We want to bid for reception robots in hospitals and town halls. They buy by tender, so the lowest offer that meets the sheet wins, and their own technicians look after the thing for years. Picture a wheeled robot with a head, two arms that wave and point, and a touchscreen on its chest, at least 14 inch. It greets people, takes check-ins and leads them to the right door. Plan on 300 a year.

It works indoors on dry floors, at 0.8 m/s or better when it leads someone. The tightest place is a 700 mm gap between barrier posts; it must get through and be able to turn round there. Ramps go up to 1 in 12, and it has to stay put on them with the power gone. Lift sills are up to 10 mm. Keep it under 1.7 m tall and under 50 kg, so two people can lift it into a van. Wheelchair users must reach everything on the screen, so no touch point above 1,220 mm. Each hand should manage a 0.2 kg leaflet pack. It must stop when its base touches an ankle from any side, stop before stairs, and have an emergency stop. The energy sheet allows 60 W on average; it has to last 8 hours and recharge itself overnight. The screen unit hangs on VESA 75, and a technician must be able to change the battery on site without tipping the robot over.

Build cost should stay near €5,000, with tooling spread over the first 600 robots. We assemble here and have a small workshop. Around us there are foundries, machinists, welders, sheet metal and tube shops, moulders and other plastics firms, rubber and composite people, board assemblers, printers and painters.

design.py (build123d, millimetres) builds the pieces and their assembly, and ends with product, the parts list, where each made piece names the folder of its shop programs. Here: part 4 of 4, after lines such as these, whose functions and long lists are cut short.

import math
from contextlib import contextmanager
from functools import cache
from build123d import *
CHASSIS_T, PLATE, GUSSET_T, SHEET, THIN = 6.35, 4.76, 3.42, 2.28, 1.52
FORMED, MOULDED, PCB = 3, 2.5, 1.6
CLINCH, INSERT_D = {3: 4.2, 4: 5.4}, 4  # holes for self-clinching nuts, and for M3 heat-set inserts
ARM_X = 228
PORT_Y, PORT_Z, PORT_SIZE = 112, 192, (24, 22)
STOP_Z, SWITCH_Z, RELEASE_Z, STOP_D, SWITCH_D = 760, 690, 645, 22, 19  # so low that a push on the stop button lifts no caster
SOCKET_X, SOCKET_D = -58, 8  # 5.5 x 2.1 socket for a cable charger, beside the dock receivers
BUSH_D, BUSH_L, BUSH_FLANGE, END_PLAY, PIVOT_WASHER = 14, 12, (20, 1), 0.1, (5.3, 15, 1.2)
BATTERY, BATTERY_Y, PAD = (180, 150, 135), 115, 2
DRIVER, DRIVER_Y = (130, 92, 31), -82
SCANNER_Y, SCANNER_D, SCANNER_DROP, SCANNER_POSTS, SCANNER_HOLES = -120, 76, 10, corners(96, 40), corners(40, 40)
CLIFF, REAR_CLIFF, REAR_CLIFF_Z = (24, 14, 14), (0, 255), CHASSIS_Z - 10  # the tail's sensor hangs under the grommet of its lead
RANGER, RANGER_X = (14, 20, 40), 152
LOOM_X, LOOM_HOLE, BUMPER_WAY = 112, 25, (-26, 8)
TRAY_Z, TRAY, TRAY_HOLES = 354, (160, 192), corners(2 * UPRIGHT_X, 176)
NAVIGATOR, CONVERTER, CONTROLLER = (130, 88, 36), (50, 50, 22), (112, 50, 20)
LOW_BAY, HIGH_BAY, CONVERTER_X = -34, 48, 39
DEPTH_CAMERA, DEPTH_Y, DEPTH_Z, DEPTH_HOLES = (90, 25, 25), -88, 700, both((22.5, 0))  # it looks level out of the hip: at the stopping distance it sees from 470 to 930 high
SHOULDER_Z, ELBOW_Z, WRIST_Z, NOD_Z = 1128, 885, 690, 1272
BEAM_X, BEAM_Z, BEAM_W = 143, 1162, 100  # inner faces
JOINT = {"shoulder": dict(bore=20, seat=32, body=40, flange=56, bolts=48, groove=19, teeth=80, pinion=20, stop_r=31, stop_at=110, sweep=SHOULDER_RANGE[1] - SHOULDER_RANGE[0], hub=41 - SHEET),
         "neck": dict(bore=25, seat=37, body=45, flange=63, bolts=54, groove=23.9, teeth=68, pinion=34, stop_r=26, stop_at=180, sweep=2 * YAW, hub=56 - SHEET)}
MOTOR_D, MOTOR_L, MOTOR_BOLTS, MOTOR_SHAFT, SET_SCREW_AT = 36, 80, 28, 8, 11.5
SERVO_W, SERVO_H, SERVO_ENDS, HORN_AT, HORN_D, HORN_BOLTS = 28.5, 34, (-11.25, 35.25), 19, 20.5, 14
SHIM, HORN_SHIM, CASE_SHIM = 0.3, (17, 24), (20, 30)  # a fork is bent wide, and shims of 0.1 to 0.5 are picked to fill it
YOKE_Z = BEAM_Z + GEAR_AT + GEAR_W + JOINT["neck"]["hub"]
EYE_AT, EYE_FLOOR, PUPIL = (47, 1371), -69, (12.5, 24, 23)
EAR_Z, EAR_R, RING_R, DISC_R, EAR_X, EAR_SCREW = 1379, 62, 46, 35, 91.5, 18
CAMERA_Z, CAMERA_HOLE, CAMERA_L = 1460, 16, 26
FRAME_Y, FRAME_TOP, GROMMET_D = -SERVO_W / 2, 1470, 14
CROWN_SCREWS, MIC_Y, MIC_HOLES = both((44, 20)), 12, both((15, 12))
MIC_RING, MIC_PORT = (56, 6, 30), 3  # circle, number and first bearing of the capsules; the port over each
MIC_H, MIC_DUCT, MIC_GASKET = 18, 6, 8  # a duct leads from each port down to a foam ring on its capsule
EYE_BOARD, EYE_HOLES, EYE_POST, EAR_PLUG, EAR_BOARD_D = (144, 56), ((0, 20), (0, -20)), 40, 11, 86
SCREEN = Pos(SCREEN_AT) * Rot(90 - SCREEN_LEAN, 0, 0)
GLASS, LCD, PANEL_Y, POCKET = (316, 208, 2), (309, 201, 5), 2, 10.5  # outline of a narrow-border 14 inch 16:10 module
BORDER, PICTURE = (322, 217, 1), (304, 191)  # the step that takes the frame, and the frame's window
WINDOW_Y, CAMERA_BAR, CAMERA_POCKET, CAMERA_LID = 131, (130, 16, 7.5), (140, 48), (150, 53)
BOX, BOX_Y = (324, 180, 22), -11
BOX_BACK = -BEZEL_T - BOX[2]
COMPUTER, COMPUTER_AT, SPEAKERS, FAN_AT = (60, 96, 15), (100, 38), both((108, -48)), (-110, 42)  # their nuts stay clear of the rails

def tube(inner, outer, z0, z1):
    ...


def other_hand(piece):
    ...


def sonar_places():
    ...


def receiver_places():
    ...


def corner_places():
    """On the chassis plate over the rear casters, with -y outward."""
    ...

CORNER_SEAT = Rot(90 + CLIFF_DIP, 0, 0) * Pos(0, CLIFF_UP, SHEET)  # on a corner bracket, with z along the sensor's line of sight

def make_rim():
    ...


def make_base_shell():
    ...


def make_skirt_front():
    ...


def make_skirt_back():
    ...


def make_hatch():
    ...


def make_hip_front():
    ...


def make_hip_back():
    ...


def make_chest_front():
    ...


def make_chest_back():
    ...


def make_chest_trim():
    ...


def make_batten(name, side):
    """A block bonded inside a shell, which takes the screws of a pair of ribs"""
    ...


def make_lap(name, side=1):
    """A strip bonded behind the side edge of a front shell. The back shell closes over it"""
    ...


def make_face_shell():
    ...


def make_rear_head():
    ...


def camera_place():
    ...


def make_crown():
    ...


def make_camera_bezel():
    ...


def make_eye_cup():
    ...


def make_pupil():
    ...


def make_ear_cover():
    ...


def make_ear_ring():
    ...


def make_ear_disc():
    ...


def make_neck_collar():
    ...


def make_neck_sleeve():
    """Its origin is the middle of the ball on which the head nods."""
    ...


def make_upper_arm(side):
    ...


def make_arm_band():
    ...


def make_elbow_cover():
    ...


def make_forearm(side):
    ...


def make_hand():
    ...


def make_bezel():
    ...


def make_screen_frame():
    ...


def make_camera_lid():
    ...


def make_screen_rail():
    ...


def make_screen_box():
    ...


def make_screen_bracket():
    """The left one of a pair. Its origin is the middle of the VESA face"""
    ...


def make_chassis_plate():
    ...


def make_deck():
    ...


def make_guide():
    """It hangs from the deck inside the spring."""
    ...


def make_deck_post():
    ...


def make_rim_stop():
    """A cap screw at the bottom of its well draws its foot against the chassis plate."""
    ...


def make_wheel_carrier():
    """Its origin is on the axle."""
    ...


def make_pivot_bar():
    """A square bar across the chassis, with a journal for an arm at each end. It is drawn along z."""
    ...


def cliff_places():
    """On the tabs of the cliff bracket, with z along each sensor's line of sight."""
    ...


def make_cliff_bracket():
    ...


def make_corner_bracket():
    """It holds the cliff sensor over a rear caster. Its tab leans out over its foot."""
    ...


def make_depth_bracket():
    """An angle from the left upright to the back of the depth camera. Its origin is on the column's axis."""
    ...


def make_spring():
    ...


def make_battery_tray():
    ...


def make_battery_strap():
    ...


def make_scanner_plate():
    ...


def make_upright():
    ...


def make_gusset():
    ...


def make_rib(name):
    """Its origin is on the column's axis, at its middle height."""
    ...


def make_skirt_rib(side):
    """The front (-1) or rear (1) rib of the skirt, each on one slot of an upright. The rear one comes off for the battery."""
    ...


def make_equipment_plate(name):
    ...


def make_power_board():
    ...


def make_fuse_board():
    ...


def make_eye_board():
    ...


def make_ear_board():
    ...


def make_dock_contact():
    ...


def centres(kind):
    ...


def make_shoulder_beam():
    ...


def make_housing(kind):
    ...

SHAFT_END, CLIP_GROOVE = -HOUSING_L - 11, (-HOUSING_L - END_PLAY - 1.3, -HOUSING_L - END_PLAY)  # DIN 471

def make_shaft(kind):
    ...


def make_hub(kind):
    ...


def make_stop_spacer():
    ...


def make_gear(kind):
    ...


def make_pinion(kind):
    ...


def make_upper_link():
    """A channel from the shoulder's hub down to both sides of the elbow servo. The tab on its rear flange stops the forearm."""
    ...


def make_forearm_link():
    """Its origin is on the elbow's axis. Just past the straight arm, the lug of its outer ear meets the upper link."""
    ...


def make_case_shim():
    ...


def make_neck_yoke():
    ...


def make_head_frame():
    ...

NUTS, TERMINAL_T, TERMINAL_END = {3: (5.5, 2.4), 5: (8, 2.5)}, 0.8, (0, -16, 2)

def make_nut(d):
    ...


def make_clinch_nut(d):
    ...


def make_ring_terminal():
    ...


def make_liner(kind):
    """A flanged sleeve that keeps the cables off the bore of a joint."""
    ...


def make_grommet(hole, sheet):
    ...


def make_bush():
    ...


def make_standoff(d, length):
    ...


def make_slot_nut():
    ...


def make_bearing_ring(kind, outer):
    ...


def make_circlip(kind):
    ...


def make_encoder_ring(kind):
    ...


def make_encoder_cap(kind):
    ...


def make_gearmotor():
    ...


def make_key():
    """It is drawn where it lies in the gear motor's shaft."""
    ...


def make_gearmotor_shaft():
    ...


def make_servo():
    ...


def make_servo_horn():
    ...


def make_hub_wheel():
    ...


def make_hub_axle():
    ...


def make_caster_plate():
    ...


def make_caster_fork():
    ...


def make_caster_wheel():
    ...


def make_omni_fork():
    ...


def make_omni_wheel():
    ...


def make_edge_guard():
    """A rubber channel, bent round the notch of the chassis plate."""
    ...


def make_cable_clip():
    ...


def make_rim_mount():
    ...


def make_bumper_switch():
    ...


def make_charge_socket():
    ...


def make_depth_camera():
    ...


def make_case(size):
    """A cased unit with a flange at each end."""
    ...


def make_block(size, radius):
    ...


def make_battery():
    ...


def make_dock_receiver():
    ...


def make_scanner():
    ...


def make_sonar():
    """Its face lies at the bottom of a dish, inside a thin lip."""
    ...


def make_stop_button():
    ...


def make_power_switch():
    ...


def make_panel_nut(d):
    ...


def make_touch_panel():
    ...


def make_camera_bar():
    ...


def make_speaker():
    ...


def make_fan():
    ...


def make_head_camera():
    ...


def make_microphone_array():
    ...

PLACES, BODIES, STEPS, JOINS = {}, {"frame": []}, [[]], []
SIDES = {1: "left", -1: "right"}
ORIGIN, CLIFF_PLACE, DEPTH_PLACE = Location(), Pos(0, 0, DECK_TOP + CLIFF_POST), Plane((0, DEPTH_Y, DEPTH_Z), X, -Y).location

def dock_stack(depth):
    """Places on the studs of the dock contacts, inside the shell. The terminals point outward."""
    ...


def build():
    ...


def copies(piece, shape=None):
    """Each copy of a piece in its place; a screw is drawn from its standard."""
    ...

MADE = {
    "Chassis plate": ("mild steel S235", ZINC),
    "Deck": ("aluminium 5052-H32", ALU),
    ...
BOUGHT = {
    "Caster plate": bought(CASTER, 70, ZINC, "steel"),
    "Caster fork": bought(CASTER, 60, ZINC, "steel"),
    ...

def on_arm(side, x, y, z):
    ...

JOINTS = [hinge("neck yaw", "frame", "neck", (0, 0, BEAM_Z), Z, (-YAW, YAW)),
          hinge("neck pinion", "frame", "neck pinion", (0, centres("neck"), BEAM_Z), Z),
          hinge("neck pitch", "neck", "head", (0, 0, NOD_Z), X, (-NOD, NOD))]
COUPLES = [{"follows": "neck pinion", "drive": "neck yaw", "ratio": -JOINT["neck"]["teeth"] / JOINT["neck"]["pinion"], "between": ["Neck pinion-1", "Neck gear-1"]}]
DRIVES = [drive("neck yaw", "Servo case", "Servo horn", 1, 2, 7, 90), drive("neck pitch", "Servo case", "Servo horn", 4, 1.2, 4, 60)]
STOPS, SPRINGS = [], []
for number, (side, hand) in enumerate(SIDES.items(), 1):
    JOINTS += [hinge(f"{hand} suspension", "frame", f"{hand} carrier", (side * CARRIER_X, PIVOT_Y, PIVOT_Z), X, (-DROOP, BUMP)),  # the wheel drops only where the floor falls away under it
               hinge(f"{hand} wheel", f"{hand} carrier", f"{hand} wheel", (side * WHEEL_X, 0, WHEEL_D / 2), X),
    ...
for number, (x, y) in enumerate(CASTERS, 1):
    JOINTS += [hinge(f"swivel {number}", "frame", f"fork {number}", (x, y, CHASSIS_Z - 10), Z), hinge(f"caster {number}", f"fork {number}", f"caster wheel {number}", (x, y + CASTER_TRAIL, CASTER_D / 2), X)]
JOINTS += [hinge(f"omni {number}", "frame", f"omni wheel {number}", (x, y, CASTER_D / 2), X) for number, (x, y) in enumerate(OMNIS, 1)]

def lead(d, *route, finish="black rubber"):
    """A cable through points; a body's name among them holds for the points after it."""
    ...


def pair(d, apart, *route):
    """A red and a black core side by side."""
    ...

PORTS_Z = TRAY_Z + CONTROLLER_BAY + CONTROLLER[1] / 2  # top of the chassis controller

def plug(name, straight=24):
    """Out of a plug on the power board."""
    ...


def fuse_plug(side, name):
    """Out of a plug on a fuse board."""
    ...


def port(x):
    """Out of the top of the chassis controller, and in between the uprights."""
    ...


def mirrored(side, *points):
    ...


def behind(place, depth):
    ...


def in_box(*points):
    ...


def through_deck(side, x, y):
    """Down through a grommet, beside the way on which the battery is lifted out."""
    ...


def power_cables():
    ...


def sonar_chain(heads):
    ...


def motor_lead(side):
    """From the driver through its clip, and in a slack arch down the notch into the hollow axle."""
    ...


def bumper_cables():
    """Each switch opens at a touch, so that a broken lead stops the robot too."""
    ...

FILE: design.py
def base_cables():
    controller, driver, under_navigator = CONTROLLER[0] / 2, DRIVER_Y + DRIVER[1] / 2, TRAY_Z + LOW_BAY - NAVIGATOR[1] / 2
    front = sorted(sonar_places()[:10], key=lambda place: math.atan2(place.position.X, -place.position.Y))
    rear = sorted(sonar_places()[10:], key=lambda place: place.position.X)
    ahead, *aside = (CLIFF_PLACE * place for place in cliff_places())
    leads = [lead(3, (controller, 34, 391), (78, 32, 386), (90, 0, 366), (84, -36, 344), (NAVIGATOR[0] / 2, -42, 340)),  # USB from the controller to the navigation computer
             lead(3, *port(8), (8, 2, 446), (8, 2, 180), (8, 0, 118), (8, -18, 90), (8, driver, 88)),  # CAN from the controller to the wheel driver
             lead(3, (-10, -42, under_navigator), (-10, -42, 225), (-10, -6, 180), (-10, -2, 118), (-10, -18, 90), (-10, driver, 88)),
             lead(3, (12, -46, under_navigator), (8, -46, 190), (0, -64, 163), (0, SCANNER_Y + SCANNER_D / 2, 160)),
             lead(2.5, *port(28), (14, -12, 480), (8, -52, 488), *fuse_plug(1, "bus")[::-1]),
             lead(2.5, (-controller, 34, 391), (-80, 32, 384), (-88, 30, 300), (-72, 30, 210), (-24, 28, 190), (-22, 4, 165), (-22, -10, 125), (-18, -130, 114), (-16, -150, 92), behind(front[4], 13)),
             lead(2.5, (controller, 34, 402), (84, 32, 396), (112, 14, 330), *through_deck(1, 5, -3), (104, 20, 116), (97, 60, 104), (97, 180, 108), (84, 200, 108), (64, 216, 96), behind(rear[-1], 26), behind(rear[-1], 13)),
             lead(2, (-controller, 34, 402), (-84, 32, 396), (-112, 14, 330), *through_deck(-1, 5, -3), (-104, 20, 116), (-97, 60, 104), (-97, 180, 108), (-70, 208, 106), (-14, 246, 100), (*REAR_CLIFF, 82), (*REAR_CLIFF, REAR_CLIFF_Z)),
             lead(2, *port(-2), (-2, 2, 446), (-2, 2, 280), (-2, -20, 242), behind(ahead, 25), ahead.position),
             lead(3.5, (-37, DEPTH_Y, DEPTH_Z), (-37, DEPTH_Y + 6, DEPTH_Z), (-39, -64, DEPTH_Z - 6), (-44, -58, DEPTH_Z - 26), (-70, -40, 560), (-72, -36, 460), (-86, -46, 420),
                  (-86, -46, 356), (-NAVIGATOR[0] / 2, -42, 340)),
             *sonar_chain(front), *sonar_chain(rear), *bumper_cables()]
    for side, terminal, receiver, cliff, corner in zip(SIDES, dock_stack(NUTS[5][1]), receiver_places(), aside, (place * CORNER_SEAT for place in corner_places())):
        leads += [motor_lead(side),
                  lead(2, *mirrored(side, (controller, 28, 408), (80, 26, 402), (109, 8, 330)), *through_deck(side, 8, 1),
                       *mirrored(side, (108, 18, 110), (95, 60, 96), (96, 178, 102), (88, 195, 110), (82, 202, 102), (86, 204, 93)), behind(corner, 5), corner.position),
                  lead(3, *plug("dock"), *([(-42, 90, 372), (40, 90, 372)] if side > 0 else [(-70, 76, 368)]), *mirrored(side, (92, 66, 350), (116, 30, 290)),
                       *through_deck(side, 4, 5), *mirrored(side, (106, 20, 130), (97, 60, 116), (97, 185, 114), (84, 226, 108), (64, 251, 104)),
                       (terminal * Pos(TERMINAL_END)).position, finish="#b0261e rubber" if side > 0 else "black rubber"),
                  lead(2, *mirrored(side, (controller, 34, 414), (82, 30, 408), (106, 14, 330)), *through_deck(side, -3, 6), *mirrored(side, (102, 22, 134), (97, 60, 126), (97, 180, 126), (70, 212, 128)),
                       behind(receiver, 32), behind(receiver, 13)),
                  lead(2, *mirrored(side, (controller, 34, 426), (78, 30, 422), (90, 4, 396), (90, -20, 290)), behind(cliff, 30), cliff.position),
                  lead(2, *mirrored(side, (controller, 39, 420), (82, 42, 412), (110, 56, 320), (120, 92, 225), (RANGER_X - 22, PORT_Y - 4, 195), (RANGER_X - RANGER[0] / 2, PORT_Y, 186)))]
    return leads


def arm_cables(side):
    motor_z, reader = SHOULDER_Z - centres("shoulder"), JOINT["shoulder"]["body"] / 2 + 1.5
    down_the_arm = [on_arm(side, *point) for point in ((205, 0, SHOULDER_Z), (220, 0, SHOULDER_Z - 16), (218, 0, 960), (ARM_X - 4, 0, ELBOW_Z + SERVO_ENDS[1]))]
    supply, elbow = plug(f"{SIDES[side]} shoulder"), fuse_plug(1, 1 if side > 0 else 2)
    return [lead(4, *supply, (supply[0][0], 86, 352), (side * 6 - 18, 80, 405), *mirrored(side, (7, 50, 455), (12, 10, 520), (14, 10, 1010), (22, 34, 1058), (56, 50, motor_z), (76, 36, motor_z), (76, MOTOR_D / 2 - 0.3, motor_z)),
                 finish="#b0261e rubber"),
            lead(2.5, *mirrored(side, (46, 34, PORTS_Z), (44, 34, 460), (32, 26, 495), (30, 6, 540), (30, 6, 990), (33, 32, 1036), (60, 46, 1062), (84, 36, motor_z - 4), (88, MOTOR_D / 2 - 0.3, motor_z))),
            lead(2, *mirrored(side, (90, 0.3 - MOTOR_D / 2, motor_z), (92, -32, motor_z + 8), (102, -37, SHOULDER_Z - 10), (104, -reader, SHOULDER_Z))),
            lead(3.5, *elbow, elbow[1] + (-16, 6, 20), *mirrored(side, (22, -8, 610), (24, -8, 1010), (28, -30, 1068), (54, -38, 1087), (72, -32, 1102), (77, -12, 1123), (94, 0, SHOULDER_Z)),
                 f"{SIDES[side]} upper arm", *down_the_arm)]


def up_the_neck(k):
    """One of three leads from the application computer, through the neck's shaft and in front of the pitch servo."""
    x, y = 2.8 * k, -2.8 * (not k)
    return (*in_box((COMPUTER_AT[0] - COMPUTER[0] / 2, 22 - 4 * k, 9), (26, 11 - 4 * k, 9), (5 + 3 * k, 5 - 2 * k, -6), (4 + 3 * k, 5 - 2 * k, -50)), (2 + 4 * k, -26, 1062), (x, y, 1100),
            "neck", (x, y, BEAM_Z + SHAFT_END), (x, y, YOKE_Z - 10), (x, y, YOKE_Z + 3), (3.5 * k, -11, 1256), (3.5 * k, -28, 1272), "head", (4 * k, -30, 1325))


def head_cables():
    servo_y, low, board = centres("neck"), BEAM_Z - SERVO_H, FRAME_Y - SHEET - EYE_POST
    camera, eyes = camera_place(), EYE_AT[1]
    leads = [lead(3.5, *fuse_plug(1, 3), (10, -58, 530), (4, 10, 620), (2, 14, 1030), (-20, servo_y, 1090), (-24, servo_y, low)),
             lead(2, (-30, servo_y - 8, low), (-25, servo_y - 9, low - 10), (-10, 36, low - 13), (0, JOINT["neck"]["body"] / 2 + 1.5, low - 6)),
             lead(3.5, (-16, servo_y, low), (-14, servo_y - 4, 1104), (-4, 22, 1092), (0, 2.6, 1110), "neck", (0, 2.6, YOKE_Z + 2), (0, 11, 1256), (0, 28, 1272),
                  "head", (0, 32, 1312), (0, 22, 1328), (0, 7, 1324), (0, 0, NOD_Z + SERVO_ENDS[1])),
             lead(3, *up_the_neck(-1), (-13, -32, 1355), (-12, -32, 1415), (-4, -38, 1443), behind(camera, CAMERA_L + 14), behind(camera, CAMERA_L)),
             lead(3, *up_the_neck(0), (-8, -28, 1355), (-8, -30, 1405), (0, -15, 1428), (0, 6, 1440), (0, MIC_Y, 1455), (0, MIC_Y, FRAME_TOP)),
             lead(2.5, *up_the_neck(1), (9, -26, 1350), (5, -30, eyes - 3), (0, board + 12, eyes), (0, board, eyes))]
    return leads + [lead(2, "head", *mirrored(side, (EAR_PLUG, board, eyes), (EAR_PLUG - 1, board + 14, eyes), (7, -12, eyes), (22, 0, EAR_Z), (EAR_X + MOULDED + 2, 0, EAR_Z))) for side in SIDES]


def screen_cables():
    edge, panel = COMPUTER_AT[0] - COMPUTER[0] / 2, -BOX_BACK - BORDER[2] - GLASS[2] - LCD[2]
    out = Plane(SCREEN).z_dir * 1.5
    return [lead(5, (0, -50, TRAY_Z + LOW_BAY + NAVIGATOR[1] / 2), (0, -46, 440), (-2, -10, 530), (0, -10, 980), *in_box((-4, -4, -80), (-4, -4, -10), (12, 18, 14), (45, 32, 9), (edge, 32, 9))),
            lead(4, *fuse_plug(-1, 2), (-18, -52, 514), (-10, -42, 540), (-9, -14, 620), (-8, -12, 980), *in_box((-8, 4, -80), (-7, 4, -10), (4, 20, 9), (42, 39, 9), (edge, 40, 9))),
            lead(3, *in_box((edge, 48, 10), (44, 44, 11), (24, 36, 16), (15, 34, panel))),
            lead(0.6, *in_box((edge, 60, 12), (20, 40, 14), (0, 38, 22), (0, 50, panel - 1.3), (0, 62, panel - 1.3), (0, 110, panel - 1.3), (0, WINDOW_Y - BOX_Y - CAMERA_BAR[1] / 2, panel))),  # flat cable
            *pair(1.2, out, *in_box((edge, 73, 11), (-40, 66, 9), (FAN_AT[0] + 20, FAN_AT[1], 7))),
            *(core for x, y in SPEAKERS for core in pair(1.2, out, *in_box((edge + 14, COMPUTER_AT[1] - COMPUTER[1] / 2, 12), (edge + 11, -24, 13), (edge + 5 + x / 16, y + 5, 15), (x - math.copysign(15, x), y, 15))))]


if __name__ == "__main__":
    build()
    assembly = Compound(children=[
        *copies("Chassis plate", make_chassis_plate()),  # Chassis plate
        *copies("Deck", make_deck()),  # Deck
        *copies("Deck post", make_deck_post()),  # Deck post
        *copies("Suspension guide", make_guide()),  # Suspension guide
        *copies("Suspension spring", make_spring()),  # Suspension spring
        *copies("Wheel carrier", make_wheel_carrier()),  # Wheel carrier
        *copies("Battery tray", make_battery_tray()),  # Battery tray
        *copies("Battery strap", make_battery_strap()),  # Battery strap
        *copies("Scanner plate", make_scanner_plate()),  # Scanner plate
        *copies("Computer plate", make_equipment_plate("Computer plate")),  # Computer plate
        *copies("Power plate", make_equipment_plate("Power plate")),  # Power plate
        *copies("Front skirt rib", make_skirt_rib(-1)),  # Front skirt rib
        *copies("Knee rib", make_rib("Knee rib")),  # Knee rib
        *copies("Waist rib", make_rib("Waist rib")),  # Waist rib
        *copies("Chest rib", make_rib("Chest rib")),  # Chest rib
        *copies("Left upper link", make_upper_link()),  # Left upper link
        *copies("Right upper link", other_hand(make_upper_link())),  # Right upper link
        *copies("Forearm link", make_forearm_link()),  # Forearm link
        *copies("Neck yoke", make_neck_yoke()),  # Neck yoke
        *copies("Head frame", make_head_frame()),  # Head frame
        *copies("Upright", make_upright()),  # Upright
        *copies("Gusset", make_gusset()),  # Gusset
        *copies("Shoulder beam", make_shoulder_beam()),  # Shoulder beam
        *copies("Left screen bracket", make_screen_bracket()),  # Left screen bracket
        *copies("Right screen bracket", other_hand(make_screen_bracket())),  # Right screen bracket
        *copies("Shoulder housing", make_housing("shoulder")),  # Shoulder housing
        *copies("Shoulder shaft", make_shaft("shoulder")),  # Shoulder shaft
        *copies("Shoulder hub", make_hub("shoulder")),  # Shoulder hub
        *copies("Shoulder gear", make_gear("shoulder")),  # Shoulder gear
        *copies("Shoulder pinion", make_pinion("shoulder")),  # Shoulder pinion
        *copies("Neck housing", make_housing("neck")),  # Neck housing
        *copies("Neck shaft", make_shaft("neck")),  # Neck shaft
        *copies("Neck hub", make_hub("neck")),  # Neck hub
        *copies("Neck gear", make_gear("neck")),  # Neck gear
        *copies("Neck pinion", make_pinion("neck")),  # Neck pinion
        *copies("Rim", make_rim()),  # Rim
        *copies("Base shell", make_base_shell()),  # Base shell
        *copies("Skirt front", make_skirt_front()),  # Skirt front
        *copies("Skirt back", make_skirt_back()),  # Skirt back
        *copies("Hip front", make_hip_front()),  # Hip front
        *copies("Hip back", make_hip_back()),  # Hip back
        *copies("Chest front", make_chest_front()),  # Chest front
        *copies("Chest back", make_chest_back()),  # Chest back
        *copies("Service hatch", make_hatch()),  # Service hatch
        *copies("Chest trim", make_chest_trim()),  # Chest trim
        *copies("Lower skirt front batten", make_batten("Lower skirt", -1)),  # Lower skirt front batten
        *copies("Lower skirt back batten", make_batten("Lower skirt", 1)),  # Lower skirt back batten
        *copies("Upper skirt front batten", make_batten("Upper skirt", -1)),  # Upper skirt front batten
        *copies("Upper skirt back batten", make_batten("Upper skirt", 1)),  # Upper skirt back batten
        *copies("Lower hip front batten", make_batten("Lower hip", -1)),  # Lower hip front batten
        *copies("Lower hip back batten", make_batten("Lower hip", 1)),  # Lower hip back batten
        *copies("Upper hip front batten", make_batten("Upper hip", -1)),  # Upper hip front batten
        *copies("Upper hip back batten", make_batten("Upper hip", 1)),  # Upper hip back batten
        *copies("Lower chest front batten", make_batten("Lower chest", -1)),  # Lower chest front batten
        *copies("Lower chest back batten", make_batten("Lower chest", 1)),  # Lower chest back batten
        *copies("Upper chest front batten", make_batten("Upper chest", -1)),  # Upper chest front batten
        *copies("Upper chest back batten", make_batten("Upper chest", 1)),  # Upper chest back batten
        *copies("Dock contact", make_dock_contact()),  # Dock contact
        *copies("Neck collar", make_neck_collar()),  # Neck collar
        *copies("Neck sleeve", make_neck_sleeve()),  # Neck sleeve
        *copies("Face shell", make_face_shell()),  # Face shell
        *copies("Rear head shell", make_rear_head()),  # Rear head shell
        *copies("Crown", make_crown()),  # Crown
        *copies("Camera bezel", make_camera_bezel()),  # Camera bezel
        *copies("Left eye cup", make_eye_cup()),  # Left eye cup
        *copies("Right eye cup", other_hand(make_eye_cup())),  # Right eye cup
        *copies("Pupil", make_pupil()),  # Pupil
        *copies("Ear cover", make_ear_cover()),  # Ear cover
        *copies("Ear ring", make_ear_ring()),  # Ear ring
        *copies("Ear disc", make_ear_disc()),  # Ear disc
        *copies("Left upper arm front", make_upper_arm(-1)),  # Left upper arm front
        *copies("Right upper arm front", other_hand(make_upper_arm(-1))),  # Right upper arm front
        *copies("Forearm front", make_forearm(-1)),  # Forearm front
        *copies("Left upper arm back", make_upper_arm(1)),  # Left upper arm back
        *copies("Right upper arm back", other_hand(make_upper_arm(1))),  # Right upper arm back
        *copies("Forearm back", make_forearm(1)),  # Forearm back
        *copies("Arm band", make_arm_band()),  # Arm band
        *copies("Elbow cover", make_elbow_cover()),  # Elbow cover
        *copies("Left hand", make_hand()),  # Left hand
        *copies("Right hand", other_hand(make_hand())),  # Right hand
        *copies("Screen bezel", make_bezel()),  # Screen bezel
        *copies("Camera lid", make_camera_lid()),  # Camera lid
        *copies("Screen box", make_screen_box()),  # Screen box
        *copies("Screen rail", make_screen_rail()),  # Screen rail
        *copies("Power board", make_power_board()),  # Power board
        *copies("Eye light board", make_eye_board()),  # Eye light board
        *copies("Ear light board", make_ear_board()),  # Ear light board
        *copies("Stop spacer", make_stop_spacer()),  # Stop spacer
        *copies("Rear skirt rib", make_skirt_rib(1)),  # Rear skirt rib
        *copies("Pivot bar", make_pivot_bar()),  # Pivot bar
        *copies("Corner bracket", make_corner_bracket()),  # Corner bracket
        *copies("Depth camera bracket", make_depth_bracket()),  # Depth camera bracket
        *copies("Cliff bracket", make_cliff_bracket()),  # Cliff bracket
        *copies("Shoulder rib", make_rib("Shoulder rib")),  # Shoulder rib
        *copies("Shoulder front batten", make_batten("Shoulder", -1)),  # Shoulder front batten
        *copies("Shoulder back batten", make_batten("Shoulder", 1)),  # Shoulder back batten
        *copies("Left skirt lap", make_lap("skirt")),  # Left skirt lap
        *copies("Right skirt lap", make_lap("skirt", -1)),  # Right skirt lap
        *copies("Hip lap", make_lap("hip")),  # Hip lap
        *copies("Chest lap", make_lap("chest")),  # Chest lap
        *copies("Case shim", make_case_shim()),  # Case shim
        *copies("Screen frame", make_screen_frame()),  # Screen frame
        *copies("Fuse board", make_fuse_board()),  # Fuse board
        *copies("Rim stop", make_rim_stop()),  # Rim stop
        *copies("Caster plate", make_caster_plate()),  # Caster plate
        *copies("Caster fork", make_caster_fork()),  # Caster fork
        *copies("Caster wheel", make_caster_wheel()),  # Caster wheel
        *copies("Omni fork", make_omni_fork()),  # Omni fork
        *copies("Omni wheel", make_omni_wheel()),  # Omni wheel
        *copies("Hub motor stator", make_hub_axle()),  # Hub motor stator
        *copies("Hub motor wheel", make_hub_wheel()),  # Hub motor wheel
        *copies("Pivot bush", make_bush()),  # Pivot bush
        *copies("Pivot washer", tube(*PIVOT_WASHER[:2], 0, PIVOT_WASHER[2])),  # Pivot washer
        *copies("Gearmotor", make_gearmotor()),  # Gearmotor
        *copies("Gearmotor shaft", make_gearmotor_shaft()),  # Gearmotor shaft
        *copies("Pinion key", make_key()),  # Pinion key
        *copies("Servo case", make_servo()),  # Servo case
        *copies("Servo horn", make_servo_horn()),  # Servo horn
        *copies("Horn shim", tube(*HORN_SHIM, 0, SHIM)),  # Horn shim
        *copies("Shoulder bearing outer", make_bearing_ring("shoulder", True)),  # Shoulder bearing outer
        *copies("Shoulder bearing inner", make_bearing_ring("shoulder", False)),  # Shoulder bearing inner
        *copies("Shoulder circlip", make_circlip("shoulder")),  # Shoulder circlip
        *copies("Shoulder cable liner", make_liner("shoulder")),  # Shoulder cable liner
        *copies("Shoulder encoder ring", make_encoder_ring("shoulder")),  # Shoulder encoder ring
        *copies("Shoulder encoder reader", make_encoder_cap("shoulder")),  # Shoulder encoder reader
        *copies("Neck bearing outer", make_bearing_ring("neck", True)),  # Neck bearing outer
        *copies("Neck bearing inner", make_bearing_ring("neck", False)),  # Neck bearing inner
        *copies("Neck circlip", make_circlip("neck")),  # Neck circlip
        *copies("Neck cable liner", make_liner("neck")),  # Neck cable liner
        *copies("Neck encoder ring", make_encoder_ring("neck")),  # Neck encoder ring
        *copies("Neck encoder reader", make_encoder_cap("neck")),  # Neck encoder reader
        *copies("Battery", make_battery()),  # Battery
        *copies("Wheel driver", make_case(DRIVER)),  # Wheel driver
        *copies("Navigation computer", make_case(NAVIGATOR)),  # Navigation computer
        *copies("Chassis controller", make_case(CONTROLLER)),  # Chassis controller
        *copies("Converter", make_case(CONVERTER)),  # Converter
        *copies("Application computer", make_case(COMPUTER)),  # Application computer
        *copies("Cliff sensor", make_case(CLIFF)),  # Cliff sensor
        *copies("Depth camera", make_depth_camera()),  # Depth camera
        *copies("Bumper switch", make_bumper_switch()),  # Bumper switch
        *copies("Rim mount", make_rim_mount()),  # Rim mount
        *copies("Charge socket", make_charge_socket()),  # Charge socket
        *copies("Charge socket nut", make_panel_nut(SOCKET_D)),  # Charge socket nut
        *copies("Dock receiver", make_dock_receiver()),  # Dock receiver
        *copies("Side range sensor", make_block(RANGER, 1)),  # Side range sensor
        *copies("Laser scanner", make_scanner()),  # Laser scanner
        *copies("Ultrasonic head", make_sonar()),  # Ultrasonic head
        *copies("Stop button", make_stop_button()),  # Stop button
        *copies("Stop button nut", make_panel_nut(STOP_D)),  # Stop button nut
        *copies("Power switch", make_power_switch()),  # Power switch
        *copies("Brake release button", make_power_switch()),  # Brake release button
        *copies("Power switch nut", make_panel_nut(SWITCH_D)),  # Power switch nut
        *copies("Touch panel", make_touch_panel()),  # Touch panel
        *copies("Camera bar", make_camera_bar()),  # Camera bar
        *copies("Speaker", make_speaker()),  # Speaker
        *copies("Fan", make_fan()),  # Fan
        *copies("Head camera", make_head_camera()),  # Head camera
        *copies("Microphone array", make_microphone_array()),  # Microphone array
        *copies("Slot nut", make_slot_nut()),  # Slot nut
        *copies("M3 nut", make_nut(3)),  # M3 nut
        *copies("M5 nut", make_nut(5)),  # M5 nut
        *copies("Grommet", make_grommet(GROMMET_D, SHEET)),  # Grommet
        *copies("Deck grommet", make_grommet(LOOM_HOLE, PLATE)),  # Deck grommet
        *copies("Chassis grommet", make_grommet(GROMMET_D, CHASSIS_T)),  # Chassis grommet
        *copies("Edge guard", make_edge_guard()),  # Edge guard
        *copies("Cable clip", make_cable_clip()),  # Cable clip
        *copies("M3 clinch nut", make_clinch_nut(3)),  # M3 clinch nut
        *copies("M4 clinch nut", make_clinch_nut(4)),  # M4 clinch nut
        *copies("Ring terminal", make_ring_terminal()),  # Ring terminal
        *copies("Battery pad", make_block((160, 36, PAD), 0.5)),  # Battery pad
        *copies("Microphone gasket", tube(MIC_PORT, MIC_GASKET, 0, PAD)),  # Microphone gasket
        *copies("Hatch insert", tube(3, INSERT_D, -FORMED, 0)),  # Hatch insert
        *copies("M3 insert", tube(3, INSERT_D, -4, 0)),  # M3 insert
        *copies("M3x10 standoff", make_standoff(3, 10)),  # M3x10 standoff
        *copies("M3x25 standoff", make_standoff(3, 25)),  # M3x25 standoff
        *copies("M3x40 standoff", make_standoff(3, 40)),  # M3x40 standoff
        *copies("M3x50 standoff", make_standoff(3, 50)),  # M3x50 standoff
        *copies("M3x80 standoff", make_standoff(3, 80)),  # M3x80 standoff
        *copies("M4x30 standoff", make_standoff(4, 30)),  # M4x30 standoff
        *copies("M4x45 standoff", make_standoff(4, 45)),  # M4x45 standoff
        *copies("M2.5x6 screw"),  # M2.5x6 screw
        *copies("M2.5x8 screw"),  # M2.5x8 screw
        *copies("M2.5x25 screw"),  # M2.5x25 screw
        *copies("M3x6 screw"),  # M3x6 screw
        *copies("M3x8 screw"),  # M3x8 screw
        *copies("M3x10 screw"),  # M3x10 screw
        *copies("M3x12 screw"),  # M3x12 screw
        *copies("M3x16 screw"),  # M3x16 screw
        *copies("M4x6 screw"),  # M4x6 screw
        *copies("M4x8 screw"),  # M4x8 screw
        *copies("M4x10 screw"),  # M4x10 screw
        *copies("M4x55 screw"),  # M4x55 screw
        *copies("M4x70 screw"),  # M4x70 screw
        *copies("M5x10 screw"),  # M5x10 screw
        *copies("M5x16 screw"),  # M5x16 screw
        *copies("M6x16 screw"),  # M6x16 screw
        *copies("2.9x13 screw"),  # 2.9x13 screw
        *copies("2.9x16 screw"),  # 2.9x16 screw
        *copies("2.9x25 screw"),  # 2.9x25 screw
        *copies("3.9x13 screw"),  # 3.9x13 screw
        *copies("M4x4 set screw"),  # M4x4 set screw
        *copies("M6x10 set screw"),  # M6x10 set screw
        *copies("Stop screw"),  # Stop screw
    ])

    product = {
        "name": "Reception robot with chest screen",
        "yearly": 300,
        "pieces": {**{name: {"folder": name.lower().replace(" ", "_").replace("-", "_"), "material": material, "finish": finish} for name, (material, finish) in MADE.items()}, **BOUGHT},
        "bodies": BODIES, "joins": JOINS, "joints": JOINTS, "stops": STOPS, "couples": COUPLES, "springs": SPRINGS, "drives": DRIVES,
        "tools": [{"on": f"{hand.capitalize()} hand-1", "at": on_arm(side, ARM_X, 0, 630), "payload_kg": 0.2} for side, hand in SIDES.items()],
        "rolls": {"along": [0, -1, 0], "wheels": [["left wheel", "Hub motor wheel-1"], ["right wheel", "Hub motor wheel-2"], *([f"caster {k}", f"Caster wheel-{k}"] for k in range(1, 5)),
                                                  *([f"omni {k}", f"Omni wheel-{k}"] for k in (1, 2))]},
        # Battery 25.6 V, 40 A fuse, XT60. Its gauge tells the chassis controller charge, current and temperature over RS-485, so that the robot docks before it runs flat.
        # Charging 29.8 V 3 A, from the dock or from a cable charger in the socket: a surge clamp and a diode for each, then a second diode and a 5 A fuse. The contacts stay dead if one diode fails.
        # The controller reads the dock's voltage and that between the diodes: so it knows a docking, a plugged charger (no driving) and a failed diode.
        # Wheel rail 25.6 V (40 A relays K1 and K2 in series, 30 A fuse, XT60, 8 mm lead of 4 mm2): wheel driver, 21 A at peak torque; from it each hub motor with Hall sensors, encoder and brake, 5 mm lead.
        # Body rail 25.6 V (K1, K2, 10 A fuse, K3): both shoulder gear motors with their own drivers, 4 mm leads, and from each driver 5 V for its output encoder; the servo converter.
        # Servo rail 12 V 10 A (left fuse board, 3 A a lead of 0.5 mm2): each elbow servo; the yaw servo, and on from it its 12 V output encoder and the pitch servo.
        # Computer rail 12 V 10 A (5 A fuse, power switch, converter, right fuse board, 3 A a lead): navigation computer, application computer, chassis controller.
        # 5 V 1 A from each of two ports of the navigation computer: laser scanner, depth camera.
        # 5 V 1 A from the chassis controller: front and rear ultrasonic bus, and a lead to each cliff sensor, side range sensor, dock receiver and bumper switch.
        # From the application computer: panel, fan and speakers; USB to camera bar, head camera and microphones; dimmed 12 V to the eye board, which passes it to the ear boards.
        # Data: Ethernet from the application to the navigation computer, USB on to the chassis controller; from that CAN to wheel driver and shoulders, and RS-485 over the fuse board to the servos.
        # One contact of the stop button opens the coil of K1; the other those of K2, K3 and the precharge relay K4. Each coil returns through its own output of the controller.
        # The controller reads both channels and the rails behind K1 and K2, and closes the relays again only after a reset on the screen: K1, K4, K2, then K3.
        # On a stop or without power the wheel brakes close, and K3 shorts the body rail, so that the shoulder motors let the arms down at 25 degrees a second.
        # The release button opens the brakes through a 2 A fuse of its own, from the battery or, if that is flat, from the cable charger.
        # A stop from 1 m/s takes 385 mm, reaction included. The controller holds it to 0.8 m/s, and to 0.3 m/s in reverse. Shoulders and elbows back off when their current shows that they have met something.
        "cables": power_cables() + base_cables() + arm_cables(1) + arm_cables(-1) + head_cables() + screen_cables(),
        "order": STEPS[0],
        "show": [{"move": {"roll": 400}, "seconds": 1.4},
                 {"move": {"neck yaw": 35, "neck pitch": -10, "right shoulder": 105, "right elbow": 75}, "seconds": 1.8},
                 {"move": {"right elbow": 30, "neck pitch": 12}, "seconds": 0.7},
                 {"move": {"neck yaw": -40, "neck pitch": 0, "right shoulder": 0, "right elbow": 0, "left shoulder": 50, "left elbow": 60}, "seconds": 1.8},
                 {"move": {"neck yaw": 0, "left shoulder": 0, "left elbow": 0, "roll": 0}, "seconds": 1.4}],
        "spec": {"grams": 38000,
                 "size": [555, 490, 1500], "volts": 25.6, "watts": 60, "run_hours": 8, "mates": [["Screen box-1", "VESA 75"]]},
    }
